Hand-over after the visit: reception robot

The customer builds service robots and sells them from a catalogue to hotels, offices, clinics and museums. They want a reception greeter: a free-standing figure with a lit face, a head, arms and a large touch screen. It welcomes visitors, answers questions aloud, shows menus and leads people through the building. They expect to build 500 a year.

What it has to do:
- Drive at up to 1.2 m/s and find its own way. It must keep off open stairs and notice glass doors.
- Turn on the spot in a doorway 750 mm clear. Height at most 1,700 mm.
- Climb a 1 in 12 access ramp, and stay put there if power fails. Cross floor strips 5 mm high.
- Stop from full speed within 500 mm on a level floor. Emergency stop to ISO 13850.
- Take a 50 N press on the middle of the screen without falling over.
- Work a 10-hour day at 24 V and 50 W average, a third of it on the move. Recharge within 5 hours, on its own or from a lead.
- Move quietly, since it stands beside people who are talking.
- Weigh at most 60 kg, so that two porters can load it.

The screen is settled: a 21.5 inch touch display, used in portrait. Its glass is 286 x 520 mm, it is 35 mm deep, weighs 3.7 kg and has a VESA 100 x 100 mount with M4 threads. Standing and seated visitors both use it, so the whole glass must lie between 700 and 1,400 mm above the floor.

It works indoors at 10 to 40 °C, on hard floors that are mopped daily. A technician must reach the battery and the power electronics on site without taking off the screen.

The customer has a general machine shop with welding, sheet work, printing and painting. Regular suppliers cover castings, forgings, extrusions, plastics and rubber in most processes, springs, circuit boards, looms and catalogue parts.

**Design reasoning**

**1. The lobby in newtons**

I aim at 53 kg and calculate with 54 kg, my estimate with looms and fixings. I take the ramp as 5°. Starting on it at 0.5 m/s² needs 54 × (9.81 × sin 5° + 0.5) = 73 N, plus about 11 N of rolling drag. The 50 N press acts square to the leaning screen.

**2. Turning inside a 750 mm doorway**

Two driven wheels stand on the middle axle of a round base 650 mm across, with a caster pair in front and another behind. Driven wheels 150 mm ahead of the middle, with casters only behind, would need less suspension. But the base's rear would then sweep 325 + 150 = 475 mm, a circle of 950 mm.

The screen leans back 25°, with its centre 1,016 mm up. Its lower corners sweep about 325 mm, so the robot turns in a 650 mm circle, which the base fills. A 40° lean would suit tall visitors better, but its corners would sweep about 380 mm, which is too much.

**3. Keeping the driven wheels on the floor**

Four rigid casters would lift rigid driven wheels off any hollow. At the foot of the ramp the gap under the axle is about 200 × tan 5° / 2 = 8.7 mm, so each wheel gets 10 mm of travel both ways.

Each wheel rides on an upright ball rail. A swing arm with its pivot 80 mm ahead and 100 mm up is simpler, but a 42 N driving force would change its tyre load by 42 × 100 / 80 = 53 N. On the rail, drive and braking leave the tyre load alone.

A spring gives 75 N and the wheel unit weighs about 26 N, so each tyre carries 101 N and the casters share 328 N. At the ends of travel the tyre load is about 59 and 143 N.

**4. Quiet drive, and holding without power**

Each wheel needs 84 / 2 × 0.0635 = 2.7 N m. A direct-drive hub motor rated at 3 N m, 6 N m peak, gives it without gears to whine. At 180 rpm the 127 mm tyre runs at 1.2 m/s.

Two sealed 6002 bearings stand 38 mm apart on a fixed 15 mm steel axle, with the tyre's middle between them. The axle's cable way is potted against mop water.

Standing on the ramp takes 54 × 9.81 × sin 5° × 0.0635 / 2 = 1.5 N m per wheel. A spring-applied brake of 3.2 N m sits on each hub and sets whenever the driver loses its supply.

**5. Staying upright when pressed**

With their trail turned inward, the rear casters touch 200 − 18 = 182 mm behind the axle. The front pair lifts at 328 × 0.182 = 60 N m. The press gives 45 N × 1.016 m, less 21 N × 0.35 m, which is 38 N m. The battery lies low and 142 mm behind the axle, against the screen's overhang.

On a 560 mm base the casters would stand 30 mm farther in, both lengthwise and sideways. At the same weight the front pair would then lift at (530 − 244) × 0.152 = 43 N m with both driven wheels on a 5 mm strip, little over the 39 N m of the press there. A backward push of 57 N at the shoulder would overturn the robot, and so would a sill that stops the casters dead from above about 1 m/s.

**6. A column behind the screen**

Shells that carried the screen would have to be thick and could not come off for service. Two 25.4 × 2 mm steel tubes, 136 mm apart, carry it instead. The press bends them with about 35 N m at the deck: 35,000 / (2 × 1,355 mm³) = 13 MPa. They sway about 1.1 mm at screen height. One such tube would sway twice as far and twist.

Plates slotted over the tubes steady the skirt and carry waist and shoulders. The screen's lower mounts drop into keyholes, so one person can hang it and then drive two screws. Head and arms are fixed: the tasks need voice, face and screen, and fixed joints need no drives.

**7. Glass, stairs and people**

A lidar in a slot round the front of the base sees about 250°. Ultrasonic sensors front and rear catch glass. Three infrared sensors look 25° down at the floor ahead. Six microphones in the crown each have a sealed hole, and the speakers sound through the ears.

**8. Shells for 500 a year**

The base shells and skirt halves are large, open and plain, so they are vacuum formed in ABS on one-sided tools and routed. Smaller shells need bosses, lips and wells, so they are injection moulded.

The skirt is 664 mm tall and grows 664 × 0.00009 × 20 = 1.2 mm between 20 and 40 °C. It stands on the deck and is held through rubber mounts at the top.

**9. Ten hours from one pack**

A 24 V, 24 Ah lithium-ion pack averages about 25.9 V and holds 622 Wh, of which 558 can be used. At the brief's 50 W that lasts 558 / 50 = 11.2 hours; 20 Ah would last only 9.3. I estimate 37 W standing and 62 W driving, 45 W over the stated day: 558 / 45 = 12.4 hours. The pack's 49 cells of 3.5 Ah, each 18 mm across and 65 mm high, stand in five rows with the protection board beside them, in a case of 200 x 115 x 70 mm.

Dock and lead each give 7 A, of which the waiting robot takes 1.4 A: 24 / 5.6 = 4.3 hours, and a little more for the taper at the end. The dock's sprung contacts reach 72 mm in over the base's rim.

**Making**
- Plates and brackets: laser-cut steel, 1.5 to 6.4 mm, bent where needed. The column and the neck's post are welded.
- Wheel carriers: milled 6061. Rail blocks: sawn 6061, drilled and reamed.
- Hub drums and covers: turned 6061. Tyres: natural rubber, vulcanised onto the drums.
- Axles, posts and spring guides: turned steel.
- Visor and ears: moulded polycarbonate. Other small shells: moulded ABS.
- Power board and face board: FR4.

**Buying**
- Motor parts, brakes, ball rails, bearings, casters, battery and two-channel wheel driver.
- Lidar, sensors, two computers, display, camera, speakers, microphones and switches.

**Cables**
- Motor and brake leads rise through rubber bushes in the deck, with slack for the wheel travel.
- One loom climbs the column for display, chest computer and stop button. Another passes up the neck's post.

**Assembly**
1. Build both wheel drives on the bench.
2. Fit casters, posts and lidar to the bottom plate, then the deck with the base's top shell, then the column.
3. Lift the drives in from below. Dowels set them straight ahead.
4. Fit boards, driver and looms, then the lower shell, battery and service panel.
5. Fit the skirt's front, waist, screen bracket and shoulder yoke.
6. Fit the chest and neck, hang the screen, then build the head.
7. Close the torso, and fit the arms and the skirt's back.

**Service**
- Four screws free the skirt's back, which opens the way to the boards. The battery lifts out once the service panel and its strap are off.
- With the skirt's back and the lower shell off, its leads freed and its screws out from above, each drive drops out whole.
- The base's top shell comes off only with the deck. Whether a cracked one must be changed on site has to be asked of the customer.

**Check against the brief**
- Speed 1.2 m/s: met, 180 / 60 × π × 0.127 = 1.2 m/s. Finding its own way: to be tested.
- Turning in 750 mm: met, 650 mm. Height: met, 1,500 of 1,700 mm.
- Mass: 54 kg estimated against 60 kg; to be weighed.
- Ramp: torque met, 2.7 of 3 N m. The tyres need a friction of 0.42, but 0.71 if both wheels hang in a 10 mm hollow there; to be tested. Holding without power: torque met, 1.5 of 3.2 N m per brake; the friction it needs, 0.23 or in that hollow 0.39, is to be tested.
- 5 mm strips: from standstill the front casters need about 164 × 0.74 = 121 N, which asks 3.9 N m per wheel and a friction of 0.60; to be tested.
- Stopping: 1.2² / (2 × 1.9) = 380 mm at a friction of about 0.48, which leaves 120 mm, or 0.1 s, for the reaction; to be tested. If the tyres slip here, on the ramp or at a strip, the springs must press harder and the 50 N press be worked out again.
- ISO 13850: the button brakes the wheels, then cuts motor power after 0.8 s; to be assessed. The yellow ground behind the button isn't in the model yet.
- 50 N press: met, 38 of 60 N m on a level floor. With both driven wheels on a 5 mm strip the tyres carry 244 N, so the front casters lift at (530 − 244) × 0.182 = 52 N m, which is still enough.
- Glass height: met, 780 to 1,252 mm, within 700 to 1,400. VESA mount: met, 100 x 100 mm with M4 screws.
- Ten hours: met with a new pack, 558 / 50 = 11.2 hours at the brief's 50 W and 12.4 at my estimate of 45 W; to be tested. Worn below 500 / 558 = 90%, the pack misses ten hours at 50 W, so a larger one or its exchange has to be agreed. 5-hour charge: from dock or lead, 4.3 hours and the taper; to be tested. The dock itself is still to be designed. Driving without a halt lasts only 558 / 62 = 9 hours.
- Noise and glass doors: to be tested.
- Heat: the mounts allow the skirt 1.5 mm for its 1.2. Skirt and torso have no vents, so the warmth inside at 40 °C has to be worked out. Mopping: axles and bearings are sealed; splashes on the brakes, 28 mm up, are to be tested.
- Service access: met for the battery and the power board. The wheel driver sits on the column's front and must be reached round its side; to be tested. If its screws can't be turned there, its mount must change.
- Stairs: missed at full speed. The sensors see 140 to 270 mm ahead of the casters, enough at 0.6 m/s only, so the map slows the robot there. None looks back, so it may reverse only onto its dock or over floor it has just crossed. Floor sensors higher on the skirt must see past the 380 mm stop and the reaction before it, and others must look back; their angles have to be worked out.

Two weak spots remain in so tall a figure, with its centre of mass 420 mm up. Once it has rocked back 10 mm at the axle and the driven wheels hang, 530 × (0.182 − 0.023) = 84 N m holds it, so a steady push of about 73 N at the shoulder, 1,158 mm up, overturns it. From the side, 530 × (0.142 − 0.013) = 68 N m and 5 N m from the outer tyre hold it, or 63 N. A sill that stops the casters dead could also overturn it at about full speed, so the map slows it at sills too. Whether leaning visitors and sills at 1.2 m/s also call for low ballast has to be worked out.

The model that follows still has the short-sighted floor sensors. Please don't release it until they are changed.

design.py (build123d, millimetres) builds the pieces and their assembly, and ends with product, the parts list, where each made piece names the folder of its shop programs. Its other words: bodies: what moves as one, the first standing still; joins: how the copies of a body hold; joints: a tree, each at 0 in the pose drawn; stops: copies that meet at the end of a range; rolls: how it runs on the floor; springs: their two ends; order: each copy with the way it comes from, and how far; show: about six seconds of the product at work; along: threaded on before the wire is fixed; yearly: how many are made in a year; spec: the ratings, loads, sizes and flows of such a product; drives: what moves each axis; harnesses: wires and cables with their ends, holds and runs, cut to length. Part 1 of 4:

FILE: design.py
"""Amy reception robot: a two-wheeled greeter with a tilted touchscreen. In its own frame it faces -y and its left side is +x; it stands turned by STANCE."""

import math
from bisect import bisect
from functools import cache
from itertools import accumulate

from build123d import *


WALL = 3  # formed and large moulded shells
THIN = 2.5  # small mouldings
SEAM = 0.1  # each half stands back so far from a seam
TRIM_GAP = 0.4  # at the trimmed rims of formed shells
INLAY = 1.5  # visor, ears and forearm pads
INLAY_GAP = 0.6  # round visor, ears and pads, where their gates leave a stub
DRAFT = 1
CORNER = 1.5  # inside radius where moulded walls meet
LIP_H, LIP_PLAY = 2.8, 0.2  # lips and ribs that locate one half shell in the other
CLEAR = {3: 3.4, 4: 4.5, 5: 5.5, 6: 6.6, 8: 9}  # ISO 273 medium clearance holes
PILOT, BOSS = 2.3, 6.5  # for 2.9 thread-forming screws
LIGHT, SHEET, PLATE, HEAVY = 1.52, 3.04, 4.76, 6.35  # steel gauges

# Base and skirt: (height, radius)
FLOOR_Z, BELT_Z, SLOT_Z, DECK_Z, SKIRT_Z = 34, 81, 126, 158, 822
TUB = ((FLOOR_Z, 289), (44, 305), (61, 318), (BELT_Z, 325))
BASE_R, HEM_R = 325, 263
SKIRT = ((DECK_Z, HEM_R), (250, 241), (450, 199), (650, 165), (SKIRT_Z, 139))
SLOT_END, SLOT_NOSE = (268, -26), (45, -168)  # the lidar slot's rear wall runs from its ends to a nose behind the lidar
RING_OUTER = ((0, 803), (40, 789), (68, 745), (90, 680), (108, 600), (128, 500), (143, 395), (148, 325), (141, 273), (118, 248), (70, 242), (0, 242))
RING_INNER = ((0, 771), (33, 760), (60, 721), (78, 668), (93, 600), (115, 500), (131, 395), (136, 325), (130, 282), (110, 262), (66, 256), (0, 256))
ROOMY = 4.8  # ISO 273 coarse for M4, where a shell meets the welded column
RING_LAP = 10
SONAR_Z, SONAR = 492, (50, 23)
FLOOR_EYE_Z, FLOOR_EYE, FLOOR_EYE_TURNS = 64, (32, 11), (-45, 0, 45)
FLOOR_EYE_DIP = 25  # the beams meet the floor 140 to 270 ahead of the casters; near stairs the map holds the robot to 0.6 m/s, from which it stops in 120
LIDAR_Y, LIDAR_D = -220, 64
SERVICE_Z, SERVICE = 222, (150, 72)  # window for switch, socket, dock contacts and dock receiver
COVER_OPENING = ((146, -80), (146, 170), (95, 222))
COVER_SCREWS = [(s * x, y) for s in (1, -1) for x, y in ((60, -118), (205, 95), (135, 205))]
TUB_SCREWS = [(0, 200), (0, -160), *((s * 185, t * 110) for s in (1, -1) for t in (1, -1))]

# Waist: (height, radius)
WAIST_Z = 1000
WAIST_LAP = 7  # its foot slides inside the skirt's rim
WAIST = ((SKIRT_Z - WAIST_LAP, 135.4), (832, 133.2), (858, 126), (892, 113), (925, 104), (960, 100), (WAIST_Z, 98))
WAIST_SCREWS = [(s * 30, y) for s in (1, -1) for y in (-66, 76)]

# Torso and head: (height, half width, front y, back y, y of the widest line, fullness in front, fullness behind)
TORSO = ((880, 121, -126, 116, 0, 2, 2), (940, 111, -126, 108, 0, 2.2, 2), (1000, 116, -132, 112, 1, 2.4, 2.1), (1060, 133, -130, 136, 16, 2.6, 2.2),
         (1130, 152, -112, 164, 50, 2.7, 2.2), (1190, 159, -84, 177, 80, 2.6, 2.2), (1230, 149, -57, 180, 95, 2.5, 2.2), (1270, 113, -20, 180, 107, 2.5, 2.2), (1310, 62, 25, 176, 118, 2.5, 2.2))
LAPEL = ((-100, 870), (-84, 925), (-68, 995), (-58, 1065), (-24, 1128), (36, 1180), (100, 1224), (134, 1262), (156, 1312))  # its edge, (y, z)
LAPEL_STEP = 2
HEM = ((-120, 902), (110, 988))  # the torso's lower edge, (y, z)
CHEST_SLOPE, CHEST_GAP, CHEST_END, CHEST_WALL = 14, 44, 1196, 2
NECK_Y, NECK_Z, NECK_TOP = 112, 1277, 1342
NECK_R, NECK_FLARE = 42, 46  # the throat, and its height over the collar
NECK_FOOT = (70, -80, 57)  # half width, front and back of the oval on which it runs out into the collar
CHEST_GATE_Y = -9  # the collar is relieved over the sprue of the torso's front
TORSO_LIPS, SKULL_LIP = (((0, 1131), -51, -30), ((0, 1131), 23, 41)), ((106, 1420), -55, 121)  # (y and z of a centre, and the angles about it between which a lip runs)
SPINE_SCREWS = ((108, 1052), (156, 1240))  # (y, z)
STOP_Z, STOP_Y = 1165, 162
HATCH_Z, HATCH, HATCH_PEAK, HATCH_POST = 1131, (164, 128), 5, 100  # the back cover, over the Android computer
HEAD = ((1312, 82, -20, 160, 66, 3.3, 2.3), (1375, 86, -6, 204, 95, 3.3, 2.3), (1435, 87, -3, 219, 106, 3.3, 2.3), (1500, 86, -6, 200, 94, 3.3, 2.3))
HEAD_ENDS = (3.2, 2.7)
SKULL_SEAM = 0.45  # each half stands back so far, and seats on the frame first
VISOR = ((0, 63), (28, 61), (51, 48), (64, 21), (65, -20), (60, -56), (47, -76), (25, -83), (0, -85))
VISOR_Y, VISOR_Z, VISOR_SPLAY = 15, 1426, 110  # its widest line, and how far behind it its upper and lower edges would meet
FACE_WINDOW_Z, FACE_WINDOW = 1410, (106, 116)
CHEEK = ((46, 1300), (54, 1335), (59, 1362), (56, 1385), (41, 1412), (37, 1445), (44, 1480), (54, 1510))  # the face's seam, (y, z)
EAR_Y, EAR_Z, EAR_D = 131, 1413, 62
SPEAKER_Y, EAR_LAMP_Y = 140, 113
SPEAKER_D, SPEAKER_H, SOUND_WAY, GASKET, GASKET_FITTED = 38, 22, 32, 3, 2.1
SKULL_SCREWS = [(EAR_LAMP_Y, EAR_Z + s * 13) for s in (1, -1)]  # (y, z)
FACE_SCREWS = [(s * 58, z) for s in (1, -1) for z in (1385, 1440)]  # (x, z)
HEAD_FRAME_Y, HEAD_FRAME_X = 46, 48
MIC_Y, MIC_R = 95, 24

# Screen: its own x to the left, y up the face, z out of it
SCREEN_TILT = 25
SCREEN = Pos(0, -168, 1016) * Rot(90 - SCREEN_TILT, 0, 0)
BEZEL, BEZEL_R, BEZEL_DEPTH, SCREEN_DEPTH = (322, 564), 18, 22, 38
GLASS = (286, 520)
CAMERA_Y = 270
CAMERA_SCREWS = [(s * 36, CAMERA_Y) for s in (1, -1)]
BEZEL_SCREWS = [(s * x, t * y) for s in (1, -1) for t in (1, -1) for x, y in ((151, 95), (120, 270))]
VESA_Y, VESA = 110, 100  # VESA 100 x 100, M4
VESA_SCREWS = [(s * VESA / 2, VESA_Y + t * VESA / 2) for s in (1, -1) for t in (1, -1)]
SCREEN_SCREWS, HANGERS = VESA_SCREWS[::2], VESA_SCREWS[1::2]
HANGER_D, HANGER_L, HANGER_DROP = 5.5, 3.2, 7.5  # the lower two are shouldered, and drop into keyholes
CHEST_SCREWS = [(s * 30, VESA_Y + t * 76) for s in (1, -1) for t in (1, -1)]
PLUG_WINDOW = (76, 40)

# Upper arm: (height, front y, back y, inner x, outer x, x of the seam)
UPPER_ARM = ((892, -50, 14, 221, 254, 237), (960, -48, 42, 216, 256, 234), (1040, -38, 68, 205, 257, 230), (1120, -21, 86, 190, 256, 222), (1170, -4, 92, 175, 246, 208), (1214, 14, 94, 158, 228, 190))
UPPER_ENDS = (7, 2)
OVAL_X, OVAL_WALL = 245, 2
OVAL = ((32, 1156), (52, 1136), (60, 1085), (48, 1020), (22, 958), (0, 928), (-16, 921), (-28, 936), (-31, 985), (-25, 1045), (-10, 1105), (10, 1144))
UPPER_SCREWS = ((-6, 972), (14, 1045), (30, 1116))  # (y, z)
SHOULDER = (138, 55, 1158)  # the yoke's face
SHOULDER_SCREWS = [(SHOULDER[1], SHOULDER[2] + s * 9) for s in (1, -1)]
# Forearm: (distance from the elbow, half height, inner x, outer x, x of the seam); left and right are the same pieces
FOREARM = ((-40, 34, 174, 212, 191), (40, 49, 155, 209, 179), (120, 54, 141, 202, 168), (200, 50, 136, 191, 160), (274, 32, 140, 177, 156))
FOREARM_ENDS = (6, 2)
FOREARM_DROP = 36
ELBOW_X, ELBOW_Y, ELBOW_Z = 217, -16, 916
HAND_X, HAND_REACH = 133, 195  # the forearm's seat behind the screen
FOREARMS = [Location(Plane((s * ELBOW_X, ELBOW_Y, ELBOW_Z), x_dir=Vector(0, -1, 0).rotate(Axis.X, FOREARM_DROP), z_dir=(s, 0, 0))) for s in (1, -1)]
HAND = tuple((SCREEN.inverse() * FOREARMS[0] * Pos(HAND_REACH, 0, HAND_X - ELBOW_X)).position)
BAR_SCREWS = [(s * 70, HAND[1]) for s in (1, -1)]
PAD = ((0, -6), (15, -4), (28, 7), (41, 40), (48, 85), (46, 118), (34, 146), (17, 160), (0, 163))  # (across, along)
PAD_X, PAD_SPLAY = 186, 46  # where it has that outline, and how far under it its edges would meet
FOREARM_RIBS, UPPER_RIBS = (30, 115, 200), (970, 1053, 1135)
FOREARM_SCREWS = (55, 140)

# Hub motor: its own z runs outward from the middle of the tyre
WHEEL_X, TYRE_D, TYRE_W = 190, 127, 42
AXLE_Z = TYRE_D / 2
DRUM_D, ROTOR_D, ROTOR_W, STATOR_D, STATOR_W = 106, 92, 20, 79, 18
DRUM_Z, COVER_Z, COVER_D, COVER_FLANGE = (-19, 25), (-29, -16), 105, 4
BEARING, BALL_D = (15, 32, 9), 4.76  # 6002-2RS
PRESS = 0.02  # interference of the bearings and the keyed stator
JOURNAL, HOUSING = BEARING[0] - 0.01, BEARING[1] - PRESS  # the standing inner rings slide on (g6), the turning outer rings are tight (N7)
BEARING_Z, LIP_D = (-25, 13), 27
WAVE_H = 1.5  # a wave spring behind the outer bearing takes up the lengths of axle, drum and cover
ENCODER = (48, 36, 1.5)
AXLE_END, STATOR_SEAT, AXLE_COLLAR, AXLE_FLATS = -79, 17, 20, 12
KEYWAY_W, KEYWAY_FLOOR, KEYWAY_END = 7, 0.5, 6  # keys the stator, and leads its cable out under the bearing
HUB_SCREWS = [(49.5 * math.cos(k * math.pi / 3), 49.5 * math.sin(k * math.pi / 3)) for k in range(6)]
NOSE_END, NOSE_D, NOSE_FLATS, NOSE_BORE = -37, 32, 25, 17  # the cover's square nose turns the brake's disc
BRAKE_D, BRAKE_H, BRAKE_DISC = 71, 19, (14, 17)
BRAKE_HOLES, BRAKE_LEAD = [(30, 0), (0, 30), (-30, 0), (0, -30)], (-13, 24)

# Suspension: each wheel rides on an upright rail
CARRIER_X, CARRIER_W, TRAVEL = 130, 22, 10
RAIL, RAIL_Y, RAIL_Z, RAIL_SCREWS = (10, 15, 88), 27, 113.5, (-20, 20)  # MGN15
RUNNER, RUNNER_H = (12, 32, 58.8), 16  # MGN15H
RUNNER_SCREWS = [(s * 12.5, t * 12.5) for s in (1, -1) for t in (1, -1)]
RAIL_X = CARRIER_X - CARRIER_W / 2 - RUNNER_H
BLOCK, BLOCK_SCREWS, BLOCK_THREAD = (25.4, 36, 88.9), (-8, 8), 16
BLOCK_DOWELS = [(8, 13), (-8, -13)]  # they enter the deck and set the wheel straight ahead
DOWEL_D, DOWEL_L, DOWEL_DEPTH, DOWEL_HOLE = 4, 12, 8, 4.2  # ISO 2338
CAP_Z, CAP_SCREWS, CAP_THREAD, CAP_DRAW = AXLE_Z - AXLE_FLATS / 2, (-12, 12), 12, 0.5  # M4, tightened to 2.2 N m
SPRING_Y, SPRING_D, SPRING_WIRE, SPRING_FITTED, SPRING_FREE = -48, 19, 2, 42, 60  # 75 N; with the wheel's own weight, 101 N on each tyre, which leaves 328 N on the casters
SPRING_Z, SPRING_SEAT, TAIL_T = DECK_Z - SPRING_FITTED, 2, 12
GUIDE_D, BUFFER_H = 10, 8
CARRIER_TOP, TAIL_TOP = DECK_Z - TRAVEL - BUFFER_H, SPRING_Z + SPRING_SEAT
GUIDE_L = DECK_Z - TAIL_TOP + TAIL_T + TRAVEL + BUFFER_H

# Holes for self-clinching nuts and rivet nuts, by thread
CLINCH, RIVET_NUT, RIVET_HEAD = {3: 4.2, 4: 5.4, 5: 6.4}, {4: 6, 5: 7}, 0.6

# Chassis
PLATE_Z, PLATE_R, DECK_R = 70, 305, 256
PLATE_TOP, DECK_TOP = PLATE_Z + PLATE, DECK_Z + PLATE
CASTERS = [(s * 160, t * 200) for s in (1, -1) for t in (-1, 1)]  # as far out as they can swivel under the tub
CASTER_D, CASTER_TRAIL, CASTER_PLATE = 51, 18, 3.5
CASTER_HOLES = [(s * 18, t * 18) for s in (1, -1) for t in (1, -1)]
POSTS, POST_D = [(s * 88, t * 62) for s in (1, -1) for t in (1, -1)], 19.05
BATTERY, BATTERY_Y, BATTERY_PAD = (200, 115, 70), 142, 3
STRAP_SCREWS = [(s * 119, BATTERY_Y + y) for s in (1, -1) for y in (-18, 18)]
LIDAR_HOLES, LIDAR_LIFT = [(s * 29, t * 27) for s in (1, -1) for t in (1, -1)], 25
LIDAR_PLATE_HOLES = [(s * 47, t * 20) for s in (1, -1) for t in (1, -1)]
BATTERY_WAY = ((108, 80), (134, 108), (134, 174), (104, 203))
GROMMET_D, CABLE_WAY = 25, 26
DECK_BUSHES = [(30, -42), (-30, -42), (-24, 54)]
CLEAT_W, CLEAT_HOLE = 16, 19
PANEL_Z, PANEL_LEAN = 212, 13.5
PANEL = Pos(0, 231, PANEL_Z) * Rot(0, 0, 180) * Rot(90 - PANEL_LEAN, 0, 0)
PANEL_SCREWS = [(s * 38, 213) for s in (1, -1)]
DOCK, DOCK_PITCH, DOCK_SCREWS, DOCK_THREAD, SWITCH_X = (76, 31.75, 15.875), 40, [(0, 9), (0, -9)], 11, 57
CONTACT_D, CONTACT_H, CONTACT_L = 22, 4, 30  # the dock's own contacts are sprung, and reach 72 in over the base's rim
RECEIVER, RECEIVER_SCREWS = PANEL * Pos(0, 31), [(25, 0), (-25, 0)]

# Column
TUBE, TUBE_WALL, TUBE_X = 25.4, 2, 68
FOOT_TOP, RING_Z, YOKE_Z = DECK_TOP + HEAVY, 748, 1193
WAIST_PLATE_Z, LOOM_WAY, LOOM_WAY_Y = WAIST_Z - WALL - PLATE, (94, 70), 16
TUBE_L, TUBE_PLAY = YOKE_Z - 1 - DECK_TOP, 0.3
PIN_D, PIN_L = 4, 35  # each plate rests on two cross pins while it is welded
PIN_Z = [z - PIN_D / 2 for z in (RING_Z, WAIST_PLATE_Z, YOKE_Z - HEAVY)]
SKIRT_MOUNT = (15, 15)  # the skirt stands on the deck; rubber mounts at its top let it grow 1.5 with heat
SKIRT_FEET, CLEAT_TURNS = (DECK_TOP, RING_Z + PLATE + SKIRT_MOUNT[1]), (65, 115)  # heights, and turns from +x
RIB_T = 8
RIBS = ((SKIRT_FEET[0], 14, 190, -150, (70, -165)), (SKIRT_FEET[1], 8, 95, -92, (50, -108)))  # (height, bevel, half width, y of the back edge, screw)
YOKE_SCREWS = [(s * 36, t * 11) for s in (1, -1) for t in (1, -1)]
TRAY_Z, TRAY_W, TRAY_SCREWS, TRAY_GROMMET = (215, 640), 184, (232, 622), (-30, 430)
TRAY_TIES, YOKE_TIE = [(-24, 226), (24, 226), (44, 425)], (0, 78)
DRIVER_Z, DRIVER, DRIVER_SCREWS = 348, (160, 97, 31), (293, 403)
NAVIGATOR_Z, NAVIGATOR = 535, (130, 120, 42)
NAVIGATOR_SCREWS = [(s * 45, t * 66) for s in (1, -1) for t in (1, -1)]
COMPUTER_Z, COMPUTER, COMPUTER_SCREWS = 1125, (150, 80, 30), (1078, 1172)
BRACKET_SCREWS, BRACKET_PLAY = (1050, 1135), 0.4
BRACKET_X = TUBE_X + TUBE / 2 + BRACKET_PLAY
BOARD_Z, BOARD, BOARD_R, BOARD_T, STANDOFF = 340, (160, 110), 4, 1.6, 10
BOARD_HOLES = [(x, t * 49) for x in (-74, 0, 74) for t in (1, -1)]

# Inside the head
HEAD_FRAME_Z, HEAD_FRAME_TOP = 1350, 1474
NECK_TUBE_L = HEAD_FRAME_Z - YOKE_Z
NECK_SCREWS = [(0, -24), (24, 0), (0, 24), (-24, 0)]
FACE_BOARD, FACE_BOARD_HOLES = (96, 108), [(s * 37, t * 46) for s in (1, -1) for t in (1, -1)]
FACE_Z, FACE_LIFT = 1406, 30
MIC_MOUNT, MIC_H, BOOT_H = (8, 10), 8, 13.4
BOOT_SEAT, BOOT_SQUEEZE = 8, 0.8  # level seats under the curved crown, so that all six boots press alike
MIC_SCREWS, SPEAKER_SCREWS = [(15, 0), (-15, 0)], [(0, 24), (0, -24)]

UPRIGHT = Plane((0, 0, 0), x_dir=(0, 0, 1), z_dir=(0, 1, 0))
HANGING = Plane((0, 0, 0), x_dir=(0, 0, 1), z_dir=(1, 0, 0))
UP, DOWN, LEFT, RIGHT, BACK, FRONT = (0, 0, 1), (0, 0, -1), (1, 0, 0), (-1, 0, 0), (0, 1, 0), (0, -1, 0)
ON = (Align.CENTER, Align.CENTER, Align.MIN)
UNDER = (Align.CENTER, Align.CENTER, Align.MAX)


# ---------------------------------------------------------------- shapes that several pieces share


def smooth(xs, ys):
    """A natural cubic spline through the points, running on straight beyond them."""
    h = [b - a for a, b in zip(xs, xs[1:])]
    rate = [(b - a) / step for a, b, step in zip(ys, ys[1:], h)]
    bend = [0.0] * len(xs)
    for _ in range(40):
        for k in range(1, len(h)):
            bend[k] = (6 * (rate[k] - rate[k - 1]) - h[k - 1] * bend[k - 1] - h[k] * bend[k + 1]) / (2 * (h[k - 1] + h[k]))

    def value(x):
        k = min(max(bisect(xs, x) - 1, 0), len(h) - 1)
        t = min(max(x - xs[k], 0), h[k])
        start, change = rate[k] - h[k] * (2 * bend[k] + bend[k + 1]) / 6, (bend[k + 1] - bend[k]) / h[k]
        return ys[k] + start * t + bend[k] * t**2 / 2 + change * t**3 / 6 + (start + bend[k] * t + change * t**2 / 2) * (x - xs[k] - t)

    return value


def hull(rows, inset=0, at=Plane.XY, ends=None, rings=25):
    """A flowing solid along X through rows (x, y0, y1, z0, z1, z of the widest line, fullness below, fullness above), its skin moved in by inset. ends: the two powers that round its ends."""
    xs, *columns = zip(*rows)
    columns = [smooth(xs, c) for c in columns]

    def point(u, turn):
        c = math.cos(math.pi * u)
        along, size = (-math.copysign(abs(c) ** (2 / ends[0]), c), math.sin(math.pi * u) ** (2 / ends[1])) if ends else (2 * u - 1, 1)
        x = xs[0] + (xs[-1] - xs[0]) * (along + 1) / 2
        y0, y1, z0, z1, mid, below, above = (f(x) for f in columns)
        c, s = math.cos(turn), math.sin(turn)
        n, high = (above, z1 - mid) if s > 0 else (below, mid - z0)
        r = size * (abs(c) ** n + abs(s) ** n) ** (-1 / n)
        return Vector(x, (y0 + y1) / 2 + (y1 - y0) / 2 * r * c, mid + high * r * s)

    def skin(u, turn):
        p = point(u, turn)
        return p - (point(u, turn + 1e-4) - p).normalized().cross((point(u + 1e-4, turn) - p).normalized()).normalized() * inset

    first = math.asin(0.1 ** (ends[1] / 2)) / math.pi if ends else 0
    fine = [first + (1 - 2 * first) * k / 600 for k in range(601)]
    if ends:
        c = math.cos(math.pi * first) ** (2 / ends[0])
        fine = [math.acos(math.copysign(abs(a) ** (ends[0] / 2), a)) / math.pi for a in (c * math.cos(math.pi * k / 600) for k in range(601))]
    line = [point(u, 0) for u in fine]
    steps = [b - a for a, b in zip(line, line[1:])]
    run = [0, *accumulate(a.length + bool(ends) * 0.6 * a.get_angle(b) for a, b in zip(steps, steps[1:] + steps[-1:]))]
    wires = []
    for k in range(rings):
        u = fine[min(bisect(run, run[-1] * k / (rings - 1)) - 1, 600)]
        points = [skin(u, math.radians(35 + 15 * j)) for j in range(24)]
        if k in (0, rings - 1):
            points = [Vector(sum(q.X for q in points) / 24, p.Y, p.Z) for p in points]
        ways = [(points[j + 1] - points[j - 1]) * (2 / 3) - (points[j + 2] - points[j - 2]) / 12 for j in (0, 12, 0)]
        wires.append(at * Wire([Edge.make_spline((points * 2)[12 * j : 12 * j + 13], ways[j : j + 2], parameters=list(range(13)), scale=False) for j in (0, 1)]))
    return Solid.make_loft(wires)


def radius(profile, z, inset=0):
    """The radius of a turned shell at height z, inset under its skin."""
    r = smooth(*zip(*profile))
    return r(z) - inset * math.hypot(1, r(z + 0.5) - r(z - 0.5))


@cache
def bell(profile, inset=0, past=0):
    """The solid of revolution of a profile (height, radius), running on past both ends."""
    low, high = profile[0][0] - past, profile[-1][0] + past
    points = [(radius(profile, z, inset), z) for z in (low + (high - low) * k / 12 for k in range(13))]
    with BuildPart() as part:
        with BuildSketch(Plane.XZ.rotated((0, 0, 100))):
            with BuildLine():
                Spline(*points)
                Polyline(points[-1], (0, high), (0, low), points[0])
            make_face()
        revolve(axis=Axis.Z)
    return part.part


def loop(points, grow=0, mirrored=True):
    """A face inside a closed spline, grown all round; mirrored: the points are its right half."""
    points = [*points, *((-u, v) for u, v in points[-2:0:-1] if mirrored)]
    edge = Edge.make_spline([Vector(*p) for p in points], periodic=True)
    hand = math.copysign(1, sum(a[0] * b[1] - a[1] * b[0] for a, b in zip(points, points[1:] + points[:1])))
    spots = [edge @ (k / 60) + (edge % (k / 60)).cross(Vector(0, 0, hand)) * grow for k in (*range(2, 60), 0, 1)]
    edge = Edge.make_spline(spots, periodic=True)
    return Face(Wire([edge.trim(k / 13, (k + 1) / 13) for k in range(13)]))


def prism(face, plane, start, end):
    """The face, laid on the plane, from start to end along its normal."""
    return Solid.extrude((plane.offset(start) * face).faces()[0], plane.z_dir * (end - start))


def splayed(face, plane, depth, start, end):
    """Like a prism, but its y grows from nothing at depth under the plane: it cuts an inlay's edge about square to a curved skin."""
    return Solid.make_loft([plane.offset(z) * face.outer_wire().transform_geometry(Matrix([[1, 0, 0, 0], [0, 1 + z / depth, 0, 0], [0, 0, 1, 0]])) for z in (start, end)], True)


def peg(at, way, d, length, draft=DRAFT):
    """A round boss or hole that starts at d and widens by its draft."""
    plane = Plane(at, z_dir=way)
    return Solid.make_cone(d / 2, d / 2 + length * math.tan(math.radians(draft)), length, plane) if draft else Solid.make_cylinder(d / 2, length, plane)


def slab(x=(-400, 400), y=(-400, 400), z=(-100, 1600)):
    """All that lies between these limits."""
    return Solid.make_box(x[1] - x[0], y[1] - y[0], z[1] - z[0], Plane((x[0], y[0], z[0])))


def cups(wells, level):
    """Screw wells (seat, way they open, bore, floor, length): level 0 is their hollow, 1 their outside."""
    return [peg(Vector(at) + Vector(way) * floor * (1 - level), way, d + 4 * level, length + 2 - level) for at, way, d, floor, length in wells]


def bowls(wells, level):
    """Wide wells, with the corner of their floor rounded."""
    return [cup.fillet(CORNER + 2 * level, [cup.edges().filter_by(GeomType.CIRCLE).sort_by(SortBy.RADIUS)[0]]) for cup in cups(wells, level)]


def lip(room, centre, first, last, seam, rebate=False):
    """The lip that stands on a left shell's rim, in the inner half of its wall; or the rebate for it, as on a left shell."""
    turns = [first - rebate + (last - first + 2 * rebate) * k / 20 for k in range(21)]
    rays = [Axis((0, *centre), Vector(BACK).rotate(Axis.X, turn)) for turn in turns]
    rim = [max(room.find_intersection_points(ray), key=lambda hit: hit[0].dot(ray.direction)) for ray in rays]
    inner, outer = ([tuple(p + n * out)[1:] for p, n in rim] for out in ((-1, WALL / 2 + SEAM) if rebate else (LIP_PLAY, WALL / 2 - SEAM)))
    with BuildSketch() as band:
        with BuildLine():
            Spline(*inner)
            Line(inner[-1], outer[-1])
            Spline(*outer)
            Line(outer[0], inner[0])
        make_face()
    return prism(band.sketch, Plane.YZ, seam - LIP_H, seam + LIP_H * rebate)


def pilots(wells, depth):
    """Drafted holes for thread-forming screws, in the bosses that face these wells."""
    return [peg(Vector(at) - Vector(way) * depth, way, PILOT - 0.018 * depth, depth + 0.5, 0.7) for at, way, *_ in wells]


def seat(at, way=UP):
    """Where a screw or fitting bears, its z toward the side it comes from."""
    return Location(Plane(at, z_dir=way))


def strip(points, t):
    """The section of a bent strip: the points run along one face, the metal lies to their left, and the inside radius is t."""
    points = [Vector(*p) for p in points]
    ways = [(b - a).normalized() for a, b in zip(points, points[1:])]
    sides = [Vector(0, 0, 1).cross(w) for w in (ways[0], *ways, ways[-1])]
    others = [p + (a + b) * (t / (1 + a.dot(b))) for p, a, b in zip(points, sides, sides[1:])]
    with BuildSketch() as section:
        Polygon(*points, *others[::-1], align=None)
        for p, q, a, b in zip(points[1:], others[1:], ways, ways[1:]):
            for corner, r in zip((p, q) if a.cross(b).Z > 0 else (q, p), (2 * t, t)):
                fillet(section.vertices().sort_by_distance(corner)[0], r)
    return section.sketch


def blank(half, r=0):
    """A symmetric outline from its right half, with round corners."""
    with BuildSketch() as outline:
        Polygon(*half, *((-u, v) for u, v in half[::-1]), align=None)
        if r:
            fillet(outline.vertices(), r)
    return outline.sketch


def turned(*profile):
    """A round piece from its half section, (radius, z)."""
    with BuildPart() as part:
        with BuildSketch(Plane.XZ):
            Polygon(*profile, align=None)
        revolve(axis=Axis.Z)
    return part.part


def drill(spots, d, depth=20):
    """Holes in the piece that is being built."""
    with Locations(*spots):
        Hole(d / 2, depth)


# ---------------------------------------------------------------- base shells


@cache
def tub_body(inset=0, past=0):
    edge = Edge.make_spline([Vector(r, z) for z, r in TUB], [Vector(1, 0.3), Vector(0.24, 1)])
    points = [edge @ (k / 8) + Vector(0, 0, 1).cross(edge % (k / 8)) * inset for k in range(9)]
    points[0] = Vector(points[0].X, FLOOR_Z + inset)
    top = points[-1] + (edge % 1) * past
    with BuildPart() as part:
        with BuildSketch(Plane.YZ):
            with BuildLine():
                Spline(*points)
                Polyline(*([points[-1]] if past else []), top, (0, top.Y), (0, FLOOR_Z + inset), points[0])
            make_face()
        revolve(axis=Axis.Z)
    return part.part


def tub_openings():
    with BuildSketch() as openings:
        with Locations(*CASTERS):
            Circle(46)
        with PolarLocations(WHEEL_X, 2):
            RectangleRounded(58, 136, 8)
        with PolarLocations(WHEEL_X - 25, 2):
            RectangleRounded(58, BRAKE_D + 6, 8)
    return openings.sketch


def make_base_tub():
    with BuildPart() as part:
        add(tub_body())
        add(tub_body(WALL, 5), mode=Mode.SUBTRACT)
        extrude(tub_openings(), FLOOR_EYE_Z, mode=Mode.SUBTRACT)
        for turn in FLOOR_EYE_TURNS:
            with BuildSketch(Plane.XZ.rotated((0, 0, turn))):
                with Locations((0, FLOOR_EYE_Z)):
                    SlotOverall(*FLOOR_EYE)
            extrude(amount=BASE_R + 10, mode=Mode.SUBTRACT)
        drill([(*p, FLOOR_Z) for p in TUB_SCREWS], CLEAR[4])
    return part.part


@cache
def cover_body(inset=0, past=0):
    """The base's top: a low cone, stepped down in front to make the lidar slot's floor and rear wall."""
    cone = ((BELT_Z, BASE_R), (DECK_Z, HEM_R))
    low = BELT_Z + TRIM_GAP - past
    (x0, y0), (x1, y1) = SLOT_NOSE, SLOT_END
    far = (2 * x1 - x0, 2 * y1 - y0)
    with BuildPart() as step:
        for z in (SLOT_Z - inset, DECK_Z + 10):
            with BuildSketch(Plane.XY.offset(z)) as plan:
                Polygon((-far[0], far[1]), (-far[0], -400), (far[0], -400), far, SLOT_NOSE, (-x0, y0), align=None)
                offset(amount=inset + (z - SLOT_Z) * math.tan(math.radians(5)), kind=Kind.INTERSECTION)
        loft(ruled=True)
        fillet([e for e in step.edges() if abs(abs(e.center().X) - x0) < 5 and e.length < 60], 40 - inset)
        fillet([e for e in step.edges().group_by(Axis.Z)[0] if e.center().Y > -300 and abs(e.center().X) < 400], 4 + inset)
    with BuildPart() as part:
        with Locations(Pos(0, 0, low) * Rot(0, 0, 90)):
            Cone(radius(cone, low, inset), radius(cone, DECK_Z - inset, inset), DECK_Z - inset - low, align=ON)
        add(step.part, mode=Mode.SUBTRACT)
        if not inset:
            fillet([e for e in part.edges() if e.center().Z > SLOT_Z - 1 and len(near := [f for f in part.faces() if e in f.edges()]) == 2 and near[0].normal_at(e @ 0.5).get_angle(near[1].normal_at(e @ 0.5)) > 20], 2.5)
    return part.part


def make_base_cover():
    with BuildPart() as part:
        add(cover_body())
        add(cover_body(WALL, 5), mode=Mode.SUBTRACT)
        with BuildSketch():
            add(blank(COVER_OPENING, 20))
            with Locations((0, LIDAR_Y)):
                Circle(LIDAR_D / 2 + 2)
        extrude(amount=DECK_Z + 1, mode=Mode.SUBTRACT)
        drill([(*p, DECK_Z) for p in COVER_SCREWS], CLEAR[4], 5)
    return part.part


# ---------------------------------------------------------------- skirt and waist


def cleat_frame(foot):
    """Where a cleat's leg lies on the skirt, on the +x side: y up the wall, z out of it."""
    z = foot + CLEAT_HOLE
    return Location(Plane((radius(SKIRT, z, WALL + CLEAT_W**2 / 8 / radius(SKIRT, z, WALL) + 0.05), 0, z), x_dir=BACK, z_dir=(1, 0, radius(SKIRT, z - 0.5) - radius(SKIRT, z + 0.5))))


def cleat_screw(foot):
    return Pos(round(radius(SKIRT, foot)) - 28, 0, foot + SHEET)


SKIRT_SCREWS = [Rot(0, 0, turn) * cleat_frame(foot) * Pos(0, 0, WALL + 0.3) * Rot(0, 0, 90) for foot in SKIRT_FEET for turn in CLEAT_TURNS]


@cache
def skirt_wall(inset=0):
    return bell(SKIRT, inset) - bell(SKIRT, inset + WALL, 2)


def make_skirt_front():
    """The skirt parts at the sides, so that it can be formed and its back taken off"""
    with BuildPart() as part:
        add(skirt_wall())
        add(slab(y=(-400, -SEAM), z=(DECK_Z + TRIM_GAP, 1600)), mode=Mode.INTERSECT)
        add(prism(loop(RING_OUTER), Plane.YZ, -300, 300), mode=Mode.SUBTRACT)
        with BuildSketch(Plane.XZ):
            with Locations((0, SONAR_Z)):
                SlotOverall(*SONAR)
        extrude(amount=BASE_R, mode=Mode.SUBTRACT)
    return part.part


def make_skirt_back():
    with BuildPart() as part:
        add(Rot(0, 0, 180) * skirt_wall())
        add(slab(y=(SEAM, 400), z=(DECK_Z + TRIM_GAP, 1600)), mode=Mode.INTERSECT)
        add(prism(loop(RING_OUTER), Plane.YZ, -300, 300), mode=Mode.SUBTRACT)
        with BuildSketch(Plane.XZ):
            with Locations((0, SERVICE_Z)):
                RectangleRounded(*SERVICE, 12)
            with Locations((0, SONAR_Z)):
                SlotOverall(*SONAR)
        extrude(amount=-BASE_R, mode=Mode.SUBTRACT)
        drill(SKIRT_SCREWS, ROOMY, 5)
    return part.part


def rib_outline(foot, half, back, stock=0):
    with BuildSketch() as plan:
        Circle(radius(SKIRT, foot, WALL + SEAM) + stock)
        with Locations((0, back)):
            Rectangle(2 * half, BASE_R, align=(Align.CENTER, Align.MAX), mode=Mode.INTERSECT)
    return plan.sketch


def rib(foot, bevel, half, back, hole):
    """An ABS shelf that is screwed to the frame. The skirt's front is cemented to its bevelled edge in place, so the holes meet by themselves"""
    r = radius(SKIRT, foot, WALL + SEAM)
    with BuildPart() as part:
        Cone(r, r - RIB_T * math.tan(math.radians(bevel)), RIB_T, align=ON)
        extrude(rib_outline(foot, half, back, 1), RIB_T, mode=Mode.INTERSECT)
        drill([(s * hole[0], hole[1]) for s in (1, -1)], ROOMY)
    return part.part


def make_lower_rib():
    return rib(*RIBS[0])


def make_upper_rib():
    return rib(*RIBS[1])


def make_side_panel():
    with BuildPart() as part:
        add(skirt_wall())
        add(prism(loop(RING_INNER, -0.4), Plane.YZ, 0, 300), mode=Mode.INTERSECT)
    return part.part


def make_side_ring():
    """The dark bead, on a flange behind the skin on which skirt and side panel lap."""
    with BuildPart() as part:
        add(bell(SKIRT, 0.6) & prism(loop(RING_OUTER, RING_LAP), Plane.YZ, 0, 300))
        add(bell(SKIRT, WALL + 2, 2), mode=Mode.SUBTRACT)
        add(prism(loop(RING_INNER, -RING_LAP), Plane.YZ, 0, 300), mode=Mode.SUBTRACT)
        rebates = prism(loop(RING_OUTER, 2 * RING_LAP), Plane.YZ, 60, 300) - prism(loop(RING_OUTER, -0.4), Plane.YZ, 0, 310)
        add([r - bell(SKIRT, WALL + SEAM) for r in (rebates, prism(loop(RING_INNER), Plane.YZ, 60, 300))], mode=Mode.SUBTRACT)
    return part.part


def make_waist():
    with BuildPart() as part:
        add(bell(WAIST))
        add(bell(WAIST, WALL, 2) & slab(z=(0, WAIST_Z - WALL)), mode=Mode.SUBTRACT)
        for z, r in ((WAIST_Z - WALL, CORNER), (WAIST_Z, CORNER + WALL)):
            fillet(part.edges().filter_by_position(Axis.Z, z - SEAM, z + SEAM), r)
        with BuildSketch(Plane.XY.offset(WAIST_Z)):  # way for the column and the loom
            Circle(91)
            with Locations((0, 6)):
                Rectangle(200, 116, mode=Mode.INTERSECT)
        extrude(amount=-WALL, mode=Mode.SUBTRACT)
        drill([(*p, WAIST_Z) for p in WAIST_SCREWS], CLEAR[4], 5)
    return part.part


# ---------------------------------------------------------------- torso and neck

CHEST_PULL = Plane((0, 0, 0), x_dir=LEFT, z_dir=(0, -math.sin(math.radians(38)), math.cos(math.radians(38))))
SIDE_WELLS = [(SHOULDER, LEFT, 39, WALL, 40), *(((0, y, z), LEFT, 10, 4, 130) for y, z in SPINE_SCREWS)]
HATCH_WELLS = [((s * TUBE_X, TUBE / 2 + 3 + HATCH_POST, z), BACK, 9, WALL, 70) for s in (1, -1) for z in COMPUTER_SCREWS]


@cache
def torso_body(inset=0):
    return hull([(z, -w, w, *rest) for z, w, *rest in TORSO], inset, UPRIGHT, rings=17)


@cache
def chest(inset=0):
    """All that lies under the chest, which runs up behind the screen and bends over to the neck."""
    up, back = Vector(0, 1).rotate(Axis.Z, -SCREEN_TILT), Vector(1, 0).rotate(Axis.Z, CHEST_SLOPE)
    front = (SCREEN * Pos(0, 0, -CHEST_GAP - inset)).position
    front, top = Vector(front.Y, front.Z), Vector(NECK_Y, NECK_Z - inset / back.X)
    corner = front + up * ((top - front).cross(back).Z / up.cross(back).Z)
    with BuildSketch() as side:
        Polygon(corner - up * 450, (300, 800), corner + back * 320, corner, align=None)
        fillet(side.vertices().sort_by_distance(corner)[0], 40 - inset)
    return prism(side.sketch, Plane.YZ, -300, 300)


@cache
def lapel(shift=0):
    """All that lies in front of the lapel's edge."""
    edge = [(y + shift, z - shift) for y, z in LAPEL]
    with BuildSketch() as side:
        with BuildLine():
            Spline(*edge)
            Polyline(edge[-1], (edge[-1][0] + 200, 1600), (-600, 1600), (-600, 500), edge[0])
        make_face()
    return prism(side.sketch, Plane.YZ, -300, 300)


def under_hem(shift=0):
    z = smooth(*zip(*HEM))
    with BuildSketch() as side:
        Polygon((-300, 500), (300, 500), (300, z(300) + shift), (-300, z(-300) + shift), align=None)
    return prism(side.sketch, Plane.YZ, -300, 300)


def breast(inset=0):
    """The torso's front as a solid, rounded where the lapel meets the chest."""
    with BuildPart() as part:
        add(torso_body(inset - LAPEL_STEP))
        add(chest(inset), mode=Mode.INTERSECT)
        skin = part.faces().filter_by(GeomType.BSPLINE)
        fillet([e for e in (part.faces() - skin).edges() if e in skin.edges() and e.center().Z > HEM[0][1]], CORNER + WALL - inset)
    return part.part


def torso_front_moulding():
    with BuildPart() as part:
        add(breast())
        add(breast(WALL), mode=Mode.SUBTRACT)
        add(lapel(), mode=Mode.INTERSECT)
        add(under_hem(), mode=Mode.SUBTRACT)
        for centre, size in (((SCREEN * Pos(0, VESA_Y, -CHEST_GAP - 1)).position, (120, 116)), ((0, NECK_Y + 32, NECK_Z + 7), (40, 100))):
            with BuildSketch(Plane(centre, x_dir=LEFT, z_dir=CHEST_PULL.z_dir)):  # ways for the screen mount and the neck tube
                RectangleRounded(*size, 10)
            extrude(amount=40, both=True, mode=Mode.SUBTRACT)
    return part.part


def make_torso_front():
    with BuildPart() as part:
        add(torso_front_moulding())
        drill([SCREEN * Pos(*p, -CHEST_GAP) for p in CHEST_SCREWS], CLEAR[4], 5)
    return part.part


def hatch(grow=0):
    """Its upper and lower edges slope from the middle, which drafts the torso halves."""
    x, z = HATCH[0] / 2 + grow, HATCH[1] / 2 + grow
    with BuildSketch() as outline:
        Polygon((x, -z), (x, z), (0, z + HATCH_PEAK), (-x, z), (-x, -z), (0, -z - HATCH_PEAK), align=None)
        fillet([v for v in outline.vertices() if abs(v.X) > 1], 14 + grow)
    return prism(Pos(0, HATCH_Z) * outline.sketch, Plane.XZ, -195, -100)


def make_back_cover():
    """Opens the way to the Android computer, its plugs, the stop button and the screen's screws"""
    with BuildPart() as part:
        add(torso_body())
        add(hatch(-0.4), mode=Mode.INTERSECT)
        add(torso_body(WALL).cut(*cups(HATCH_WELLS, 1)), mode=Mode.SUBTRACT)
        add(cups(HATCH_WELLS, 0), mode=Mode.SUBTRACT)
        drill([seat(w[0], BACK) for w in HATCH_WELLS], ROOMY, 5)
        drill([seat((0, STOP_Y + 10, STOP_Z), BACK)], 32, 15)
    return part.part


@cache
def torso_half():
    with BuildPart() as part:
        add(torso_body())
        add(torso_body(WALL).cut(*cups(SIDE_WELLS, 1)), mode=Mode.SUBTRACT)
        add(cups(SIDE_WELLS, 0), mode=Mode.SUBTRACT)
        add(slab(x=(0, 400)), mode=Mode.INTERSECT)
        add(chest(0.2), mode=Mode.INTERSECT)
        add([lapel(0.3), under_hem()], mode=Mode.SUBTRACT)
        drill([seat((SHOULDER[0], *p), LEFT) for p in SHOULDER_SCREWS], CLEAR[5], 5)
        drill([seat((0, *p), LEFT) for p in SPINE_SCREWS], 5, 6)  # takes an M4 insert on one side and passes the screw on the other
        add(hatch(), mode=Mode.SUBTRACT)
    return part.part


def other_hand(piece):
    with BuildPart() as part:
        add(piece)
        mirror(about=Plane.YZ, mode=Mode.REPLACE)
    return part.part


def make_torso_left():
    with BuildPart() as part:
        add(torso_half())
        add([lip(torso_body(WALL), *run, 0) for run in TORSO_LIPS])
    return part.part


def rebated_torso_half():
    with BuildPart() as part:
        add(torso_half())
        add([lip(torso_body(WALL), *run, 0, rebate=True) for run in TORSO_LIPS], mode=Mode.SUBTRACT)
    return part.part


def make_torso_right():
    return other_hand(rebated_torso_half())


COLLAR = Plane((0, 0, NECK_Z + (SEAM + CHEST_WALL) / math.cos(math.radians(CHEST_SLOPE))), x_dir=LEFT, z_dir=Vector(UP).rotate(Axis.X, CHEST_SLOPE))


def neck_section(height, spread, inset=0):
    """An oval that lies parallel to the collar: the throat's circle at spread 0, the foot at 1."""
    half, front, back = (NECK_R + (abs(reach) - NECK_R) * spread - inset for reach in NECK_FOOT)
    with BuildSketch(Plane(COLLAR.origin + Vector(UP) * height, COLLAR.x_dir, COLLAR.z_dir)) as section:
        with Locations((0, (back - front) / 2 / COLLAR.z_dir.Z)):
            Ellipse(half, (back + front) / 2 / COLLAR.z_dir.Z)
    return section.sketch


@cache
def neck_body(inset=0):
    """A throat that flares on a parabola until it lies level with the collar."""
    flare = [(NECK_FLARE * u**2, (1 - u) ** 2, math.atan2(u, 1 - u)) for u in (k / 10 for k in range(1, 11))]
    throat = [(NECK_FLARE + rise, 0, math.pi / 2) for rise in (10, 20, 30, 40)]
    with BuildPart() as part:
        loft([neck_section(h - flare[0][0] - inset * math.cos(slope), spread / flare[0][1], inset * math.sin(slope) + h * math.tan(math.radians(DRAFT))) for h, spread, slope in flare + throat])
    return part.part


def make_chest_panel():
    with BuildPart() as part:
        add(torso_body(1))
        add(chest(-SEAM - CHEST_WALL), mode=Mode.INTERSECT)
        add([chest(-SEAM), slab(z=(0, CHEST_END))], mode=Mode.SUBTRACT)
        extrude(Pos(0, NECK_Y) * neck_section(1, 1, -LIP_PLAY), 2 * WALL, DOWN, mode=Mode.SUBTRACT)
        add(peg((0, CHEST_GATE_Y, CHEST_END), UP, 10, NECK_Z - CHEST_END, 0) & chest(-INLAY_GAP), mode=Mode.SUBTRACT)
    return part.part


def make_neck():
    """Its foot lies flush in the collar, on the torso's front."""
    with BuildPart() as part:
        add(neck_body())
        extrude(part.faces().filter_by(GeomType.PLANE).sort_by(Axis.Z)[0], 2 * WALL, DOWN)
        add([Pos(0, -NECK_Y) * chest(-SEAM), slab(z=(NECK_TOP, 1600))], mode=Mode.SUBTRACT)
        add(neck_body(WALL), mode=Mode.SUBTRACT)
    return part.part


# ---------------------------------------------------------------- head

SKULL_WELLS = [((HEAD_FRAME_X, y, z), LEFT, 7, THIN, 60) for y, z in SKULL_SCREWS]
SOUND_DUCT = [((HEAD_FRAME_X + SPEAKER_H + GASKET_FITTED, SPEAKER_Y, EAR_Z), LEFT, SPEAKER_D, 2, 30)]  # seals on the speaker's gasket
MIC_HOLES = [(MIC_R * math.cos(math.radians(a)), MIC_Y + MIC_R * math.sin(math.radians(a))) for a in (-60, 0, 60)]  # in each half


@cache
def head_body(inset=0):
    return hull([(z, -w, w, *rest) for z, w, *rest in HEAD], inset, UPRIGHT, HEAD_ENDS)


@cache
def cheek(shift=0):
    """All that lies in front of the face's seam."""
    edge = [(y + shift, z) for y, z in CHEEK]
    with BuildSketch() as side:
        with BuildLine():
            Spline(*edge)
            Polyline(edge[-1], (edge[-1][0], 1600), (-100, 1600), (-100, 1200), (edge[0][0], 1200), edge[0])
        make_face()
    return prism(side.sketch, Plane.YZ, -200, 200)


def face_cores(d=3.4):
    """The bosses are cored out from under the visor"""
    return [peg((x, HEAD_FRAME_Y - 9, z), FRONT, d, 45) for x, z in FACE_SCREWS]


def visor_outline(grow=0):
    return splayed(loop(VISOR, grow), Plane((0, VISOR_Y, VISOR_Z), LEFT, FRONT), VISOR_SPLAY, -25, 30)


def make_face_shell():
    with BuildPart() as part:
        add(head_body())
        add(head_body(WALL).cut(*(peg((x, HEAD_FRAME_Y, z), FRONT, BOSS, 45) for x, z in FACE_SCREWS)), mode=Mode.SUBTRACT)
        add(cheek().fuse(slab((-64, 64), (0, HEAD_FRAME_Y + 1), (1375, 1450))), mode=Mode.INTERSECT)
        add(visor_outline(INLAY_GAP) - head_body(INLAY + SEAM), mode=Mode.SUBTRACT)
        with BuildSketch(Plane.XZ):
            with Locations((0, FACE_WINDOW_Z)):
                RectangleRounded(*FACE_WINDOW, 18)
        extrude(amount=40, both=True, mode=Mode.SUBTRACT)
        drill([seat((x, HEAD_FRAME_Y, z), BACK) for x, z in FACE_SCREWS], PILOT, 9)
        add(face_cores(), mode=Mode.SUBTRACT)
    return part.part


def make_visor():
    with BuildPart() as part:
        add(head_body())
        add(visor_outline(), mode=Mode.INTERSECT)
        add(head_body(INLAY), mode=Mode.SUBTRACT)
    return part.part


@cache
def skull_half():
    with BuildPart() as part:
        add(head_body())
        add(slab(x=(SKULL_SEAM, 400)), mode=Mode.INTERSECT)
        add(head_body(WALL).cut(*cups(SKULL_WELLS + SOUND_DUCT, 1)), mode=Mode.SUBTRACT)
        add(cheek(0.4), mode=Mode.SUBTRACT)
        add(peg((50, EAR_Y, EAR_Z), LEFT, EAR_D + 2 * INLAY_GAP, 60, 0) - head_body(INLAY + SEAM), mode=Mode.SUBTRACT)
        add(cups(SKULL_WELLS + SOUND_DUCT, 0), mode=Mode.SUBTRACT)
        drill([seat(SOUND_DUCT[0][0], LEFT)], SOUND_WAY, 3)
        drill([seat((80, EAR_LAMP_Y, EAR_Z), LEFT)], 9)  # light way
        drill([seat((HEAD_FRAME_X, *p), LEFT) for p in SKULL_SCREWS], CLEAR[3], 5)
        drill([(0, NECK_Y, NECK_TOP - 20)], 86, 35)
    return part.part


def skull_moulding(rebate):
    with BuildPart() as part:
        add(skull_half())
        add(lip(head_body(WALL), *SKULL_LIP, SKULL_SEAM, rebate), mode=Mode.SUBTRACT if rebate else Mode.ADD)
        with BuildSketch(Plane.XY.offset(HEAD_FRAME_TOP + MIC_MOUNT[1] + BOOT_H - BOOT_SQUEEZE)):
            for x, y in MIC_HOLES:
                SlotCenterPoint((0, y), (x, y), BOOT_SEAT)
        extrude(amount=-WALL, mode=Mode.SUBTRACT)
    return part.part


def drilled_skull(rebate):
    with BuildPart() as part:
        add(skull_moulding(rebate))
        drill([(*p, HEAD[-1][0]) for p in MIC_HOLES], 2, 10)
    return part.part


def make_skull_left():
    return drilled_skull(rebate=False)


def make_skull_right():
    return other_hand(drilled_skull(rebate=True))


@cache
def make_ear_left():
    with BuildPart() as part:
        add(head_body())
        with BuildSketch(Plane.YZ.offset(50)):
            with Locations((EAR_Y, EAR_Z)):
                Circle(EAR_D / 2)
            SlotArc(Edge.make_circle(EAR_D / 2 - 7, Plane((EAR_Y, EAR_Z, 0)), -75, 75), 6, mode=Mode.SUBTRACT)  # sound slot
        extrude(amount=60, mode=Mode.INTERSECT)
        add(head_body(INLAY), mode=Mode.SUBTRACT)
    return part.part


def make_ear_right():
    return other_hand(make_ear_left())


# ---------------------------------------------------------------- arms

UPPER_ROWS = [(z, -back, -front, inner, outer, mid, 2.1, 2.1) for z, front, back, inner, outer, mid in UPPER_ARM]
FOREARM_ROWS = [(s, -h, h, inner - ELBOW_X, outer - ELBOW_X, mid - ELBOW_X, 2.2, 2.1) for s, h, inner, outer, mid in FOREARM]
UPPER_INSIDE = smooth([r[0] for r in UPPER_ARM], [r[3] for r in UPPER_ARM])
UPPER_WELLS = [((round(UPPER_INSIDE(z)) + 15, y, z), LEFT, 7, THIN, 60) for y, z in UPPER_SCREWS]
UPPER_SEATS = [((SHOULDER[0] + WALL, *SHOULDER[1:]), LEFT, 34, WALL, 64), ((ELBOW_X, ELBOW_Y, ELBOW_Z), LEFT, 18, THIN, 13)]
FOREARM_INSIDE = smooth([r[0] for r in FOREARM_ROWS], [r[3] for r in FOREARM_ROWS])
FOREARM_WELLS = [((s, 0, round(FOREARM_INSIDE(s)) + 16), UP, 7, THIN, 50) for s in FOREARM_SCREWS]
ELBOW_SEAT = [((0, 0, 0), DOWN, 20, THIN, 15)]
HAND_SEAT = [((HAND_REACH, 0, HAND_X - ELBOW_X), UP, 16, THIN, 16)]


@cache
def upper_body(inset=0):
    return hull(UPPER_ROWS, inset, HANGING, UPPER_ENDS, 31)


@cache
def forearm_body(inset=0):
    return hull(FOREARM_ROWS, inset, ends=FOREARM_ENDS, rings=31)


def inboard(rows, shift, at=Plane.XY):
    """All that lies on the body's side of an arm's seam."""
    mid, low, high = smooth([r[0] for r in rows], [r[5] for r in rows]), rows[0][0] - 60, rows[-1][0] + 60
    edge = [(x, mid(x) + shift) for x in (low + (high - low) * k / 20 for k in range(21))]
    with BuildSketch() as side:
        with BuildLine():
            Spline(*edge)
            Polyline(edge[-1], (high, -300), (low, -300), edge[0])
        make_face()
    return at * prism(side.sketch, Plane.XZ, -200, 200)

def gussets(rows, stations, at=Plane.XY):
    """Drafted ribs on both edges of an arm's inner half; they reach past the seam and locate the outer half"""
    low, high, mid = (smooth([r[0] for r in rows], [r[k] for r in rows]) for k in (1, 2, 5))
    with BuildPart() as blade:
        with BuildSketch():
            Rectangle(1.2, 20)
        extrude(amount=-25, taper=-0.6)
    return [at.location * Pos(x, edge(x), mid(x) + LIP_H) * blade.part.solid() for x in stations for edge in (low, high)]


def upper_room():
    """The hollow behind the upper arm's flat face."""
    with BuildPart() as part:
        add(upper_body(THIN) & slab(x=(0, OVAL_X - THIN)))
        fillet(part.faces().filter_by(Plane.YZ).edges(), CORNER)
    return part.part


@cache
def make_upper_arm_outer_left():
    with BuildPart() as part:
        add(upper_body() & slab(x=(0, OVAL_X)))
        add(inboard(UPPER_ROWS, SEAM, HANGING), mode=Mode.SUBTRACT)
        add(upper_room(), mode=Mode.SUBTRACT)
        add([c & slab(x=(0, OVAL_X - 1)) for c in cups(UPPER_WELLS, 1)])
        add(cups(UPPER_WELLS, 0), mode=Mode.SUBTRACT)
        add(prism(loop(OVAL, 0.2, False), Plane.YZ, OVAL_X - 0.6, 300), mode=Mode.SUBTRACT)
        drill([seat(w[0], LEFT) for w in UPPER_WELLS], CLEAR[3], 5)
    return part.part


@cache
def make_upper_arm_inner_left():
    with BuildPart() as part:
        add(upper_body())
        add(bowls(UPPER_SEATS, 1))
        fillet(part.faces().filter_by(GeomType.CONE).edges().filter_by(GeomType.BSPLINE), CORNER)
        add(inboard(UPPER_ROWS, -SEAM, HANGING), mode=Mode.INTERSECT)
        ribs = gussets(UPPER_ROWS, UPPER_RIBS, HANGING)
        add(upper_body(THIN).cut(*ribs, *(peg(w[0], RIGHT, BOSS, 30) for w in UPPER_WELLS)), mode=Mode.SUBTRACT)
        add([blade & upper_body(THIN + LIP_PLAY) for blade in ribs])
        add(bowls(UPPER_SEATS, 0), mode=Mode.SUBTRACT)
        add(pilots(UPPER_WELLS, 12), mode=Mode.SUBTRACT)
        drill([seat((SHOULDER[0] + WALL, *p), LEFT) for p in SHOULDER_SCREWS], CLEAR[5], 5)
        drill([seat((ELBOW_X, ELBOW_Y, ELBOW_Z), LEFT)], CLEAR[6], 5)
    return part.part


def make_upper_arm_outer_right():
    return other_hand(make_upper_arm_outer_left())


def make_upper_arm_inner_right():
    return other_hand(make_upper_arm_inner_left())


def make_arm_oval():
    with BuildPart() as part:
        with BuildSketch():
            add(Pos(0, -UPPER_SCREWS[1][1]) * loop(OVAL, 0, False))
        extrude(amount=OVAL_WALL)
    return part.part


def pad_outline(grow=0):
    """It ends in a notch round the elbow's seat."""
    with BuildPart() as part:
        add(splayed(Rot(0, 0, -90) * loop(PAD, grow), Plane.XY.offset(PAD_X - ELBOW_X), PAD_SPLAY, -7, 28))
        drill([(0, 0, 0)], 28 - 2 * grow, 40)
    return part.part


def make_forearm_outer():
    with BuildPart() as part:
        add(forearm_body())
        add(cups(ELBOW_SEAT, 1))
        add(inboard(FOREARM_ROWS, SEAM), mode=Mode.SUBTRACT)
        add(forearm_body(WALL), mode=Mode.SUBTRACT)
        add([c & forearm_body(WALL - 0.7) for c in cups(FOREARM_WELLS, 1)])
        add(pad_outline(INLAY_GAP) - forearm_body(INLAY + SEAM), mode=Mode.SUBTRACT)
        add(cups(FOREARM_WELLS + ELBOW_SEAT, 0), mode=Mode.SUBTRACT)
        drill([w[0] for w in FOREARM_WELLS], CLEAR[3], 5)
        drill([(0, 0, 0)], CLEAR[6], 5)
    return part.part


def make_forearm_inner():
    with BuildPart() as part:
        add(forearm_body())
        add(cups(HAND_SEAT, 1))
        add(inboard(FOREARM_ROWS, -SEAM), mode=Mode.INTERSECT)
        ribs = gussets(FOREARM_ROWS, FOREARM_RIBS)
        add(forearm_body(WALL).cut(*ribs, *(peg(w[0], DOWN, BOSS, 30) for w in FOREARM_WELLS)), mode=Mode.SUBTRACT)
        add([blade & forearm_body(WALL + LIP_PLAY) for blade in ribs])
        add(cups(HAND_SEAT, 0), mode=Mode.SUBTRACT)
        add(pilots(FOREARM_WELLS, 13), mode=Mode.SUBTRACT)
        drill([HAND_SEAT[0][0]], CLEAR[5], 5)
    return part.part


def make_forearm_pad():
    with BuildPart() as part:
        add(forearm_body())
        add(pad_outline(), mode=Mode.INTERSECT)
        add(forearm_body(INLAY), mode=Mode.SUBTRACT)
    return part.part


# ---------------------------------------------------------------- screen housing

BEZEL_WELLS = [((*p, 3 - BEZEL_DEPTH), DOWN, 6.5, 2, 30) for p in BEZEL_SCREWS]


def pan(*levels):
    """A solid through the screen's outline at each (z, inset)."""
    with BuildPart() as part:
        for z, inset in levels:
            with BuildSketch(Plane.XY.offset(z)):
                RectangleRounded(BEZEL[0] - 2 * inset, BEZEL[1] - 2 * inset, max(BEZEL_R - inset, 8))
        loft(ruled=True)
    return part.part


def back_body(inset=0):
    return pan((inset - BEZEL_DEPTH, inset), (-BEZEL_DEPTH - 5 + 0.65 * inset, 0.3 + inset), (inset - SCREEN_DEPTH, 26 + 0.2 * inset))


def make_screen_bezel():
    with BuildPart() as part:
        add(pan((-BEZEL_DEPTH, 0), (0, 0.6)))
        fillet(part.edges().group_by(Axis.Z)[-1], 4)
        add(pan((-BEZEL_DEPTH, WALL), (-WALL, WALL + 0.5)), mode=Mode.SUBTRACT)
        fillet(part.edges().filter_by_position(Axis.Z, -WALL - SEAM, SEAM - WALL), CORNER)
        add([peg(w[0], UP, BOSS, BEZEL_DEPTH - 5) for w in BEZEL_WELLS])
        add([peg((*p, -9), UP, 5, 7) for p in CAMERA_SCREWS])
        with BuildSketch():
            RectangleRounded(GLASS[0] + 0.6, GLASS[1] + 0.6, 2)
            with Locations((0, CAMERA_Y)):
                Circle(4.2)
        extrude(amount=-WALL, mode=Mode.SUBTRACT)
        add(pilots(BEZEL_WELLS, 15), mode=Mode.SUBTRACT)
        drill([(*p, -9) for p in CAMERA_SCREWS], 1.7, 6)
    return part.part


def make_screen_back():
    with BuildPart() as part:
        add(back_body())
        add(back_body(THIN), mode=Mode.SUBTRACT)
        add([c & back_body(THIN / 2).fuse(pan((-BEZEL_DEPTH, 3), (0, 3))) for c in cups(BEZEL_WELLS, 1)])
        add(cups(BEZEL_WELLS, 0), mode=Mode.SUBTRACT)
        with BuildSketch(Plane.XY.offset(-SCREEN_DEPTH)):
            with Locations((0, VESA_Y)):
                RectangleRounded(*PLUG_WINDOW, 6)
            with Locations((0, -130)):  # vents
                with GridLocations(12, 0, 13, 1):
                    SlotOverall(40, 4, rotation=90)
        extrude(amount=THIN, mode=Mode.SUBTRACT)
        drill([w[0] for w in BEZEL_WELLS], CLEAR[3], 3)
        drill([(*p, -SCREEN_DEPTH) for p in VESA_SCREWS], 9, 4)
        drill([(*p, -SCREEN_DEPTH) for p in BAR_SCREWS], CLEAR[4], 4)
    return part.part
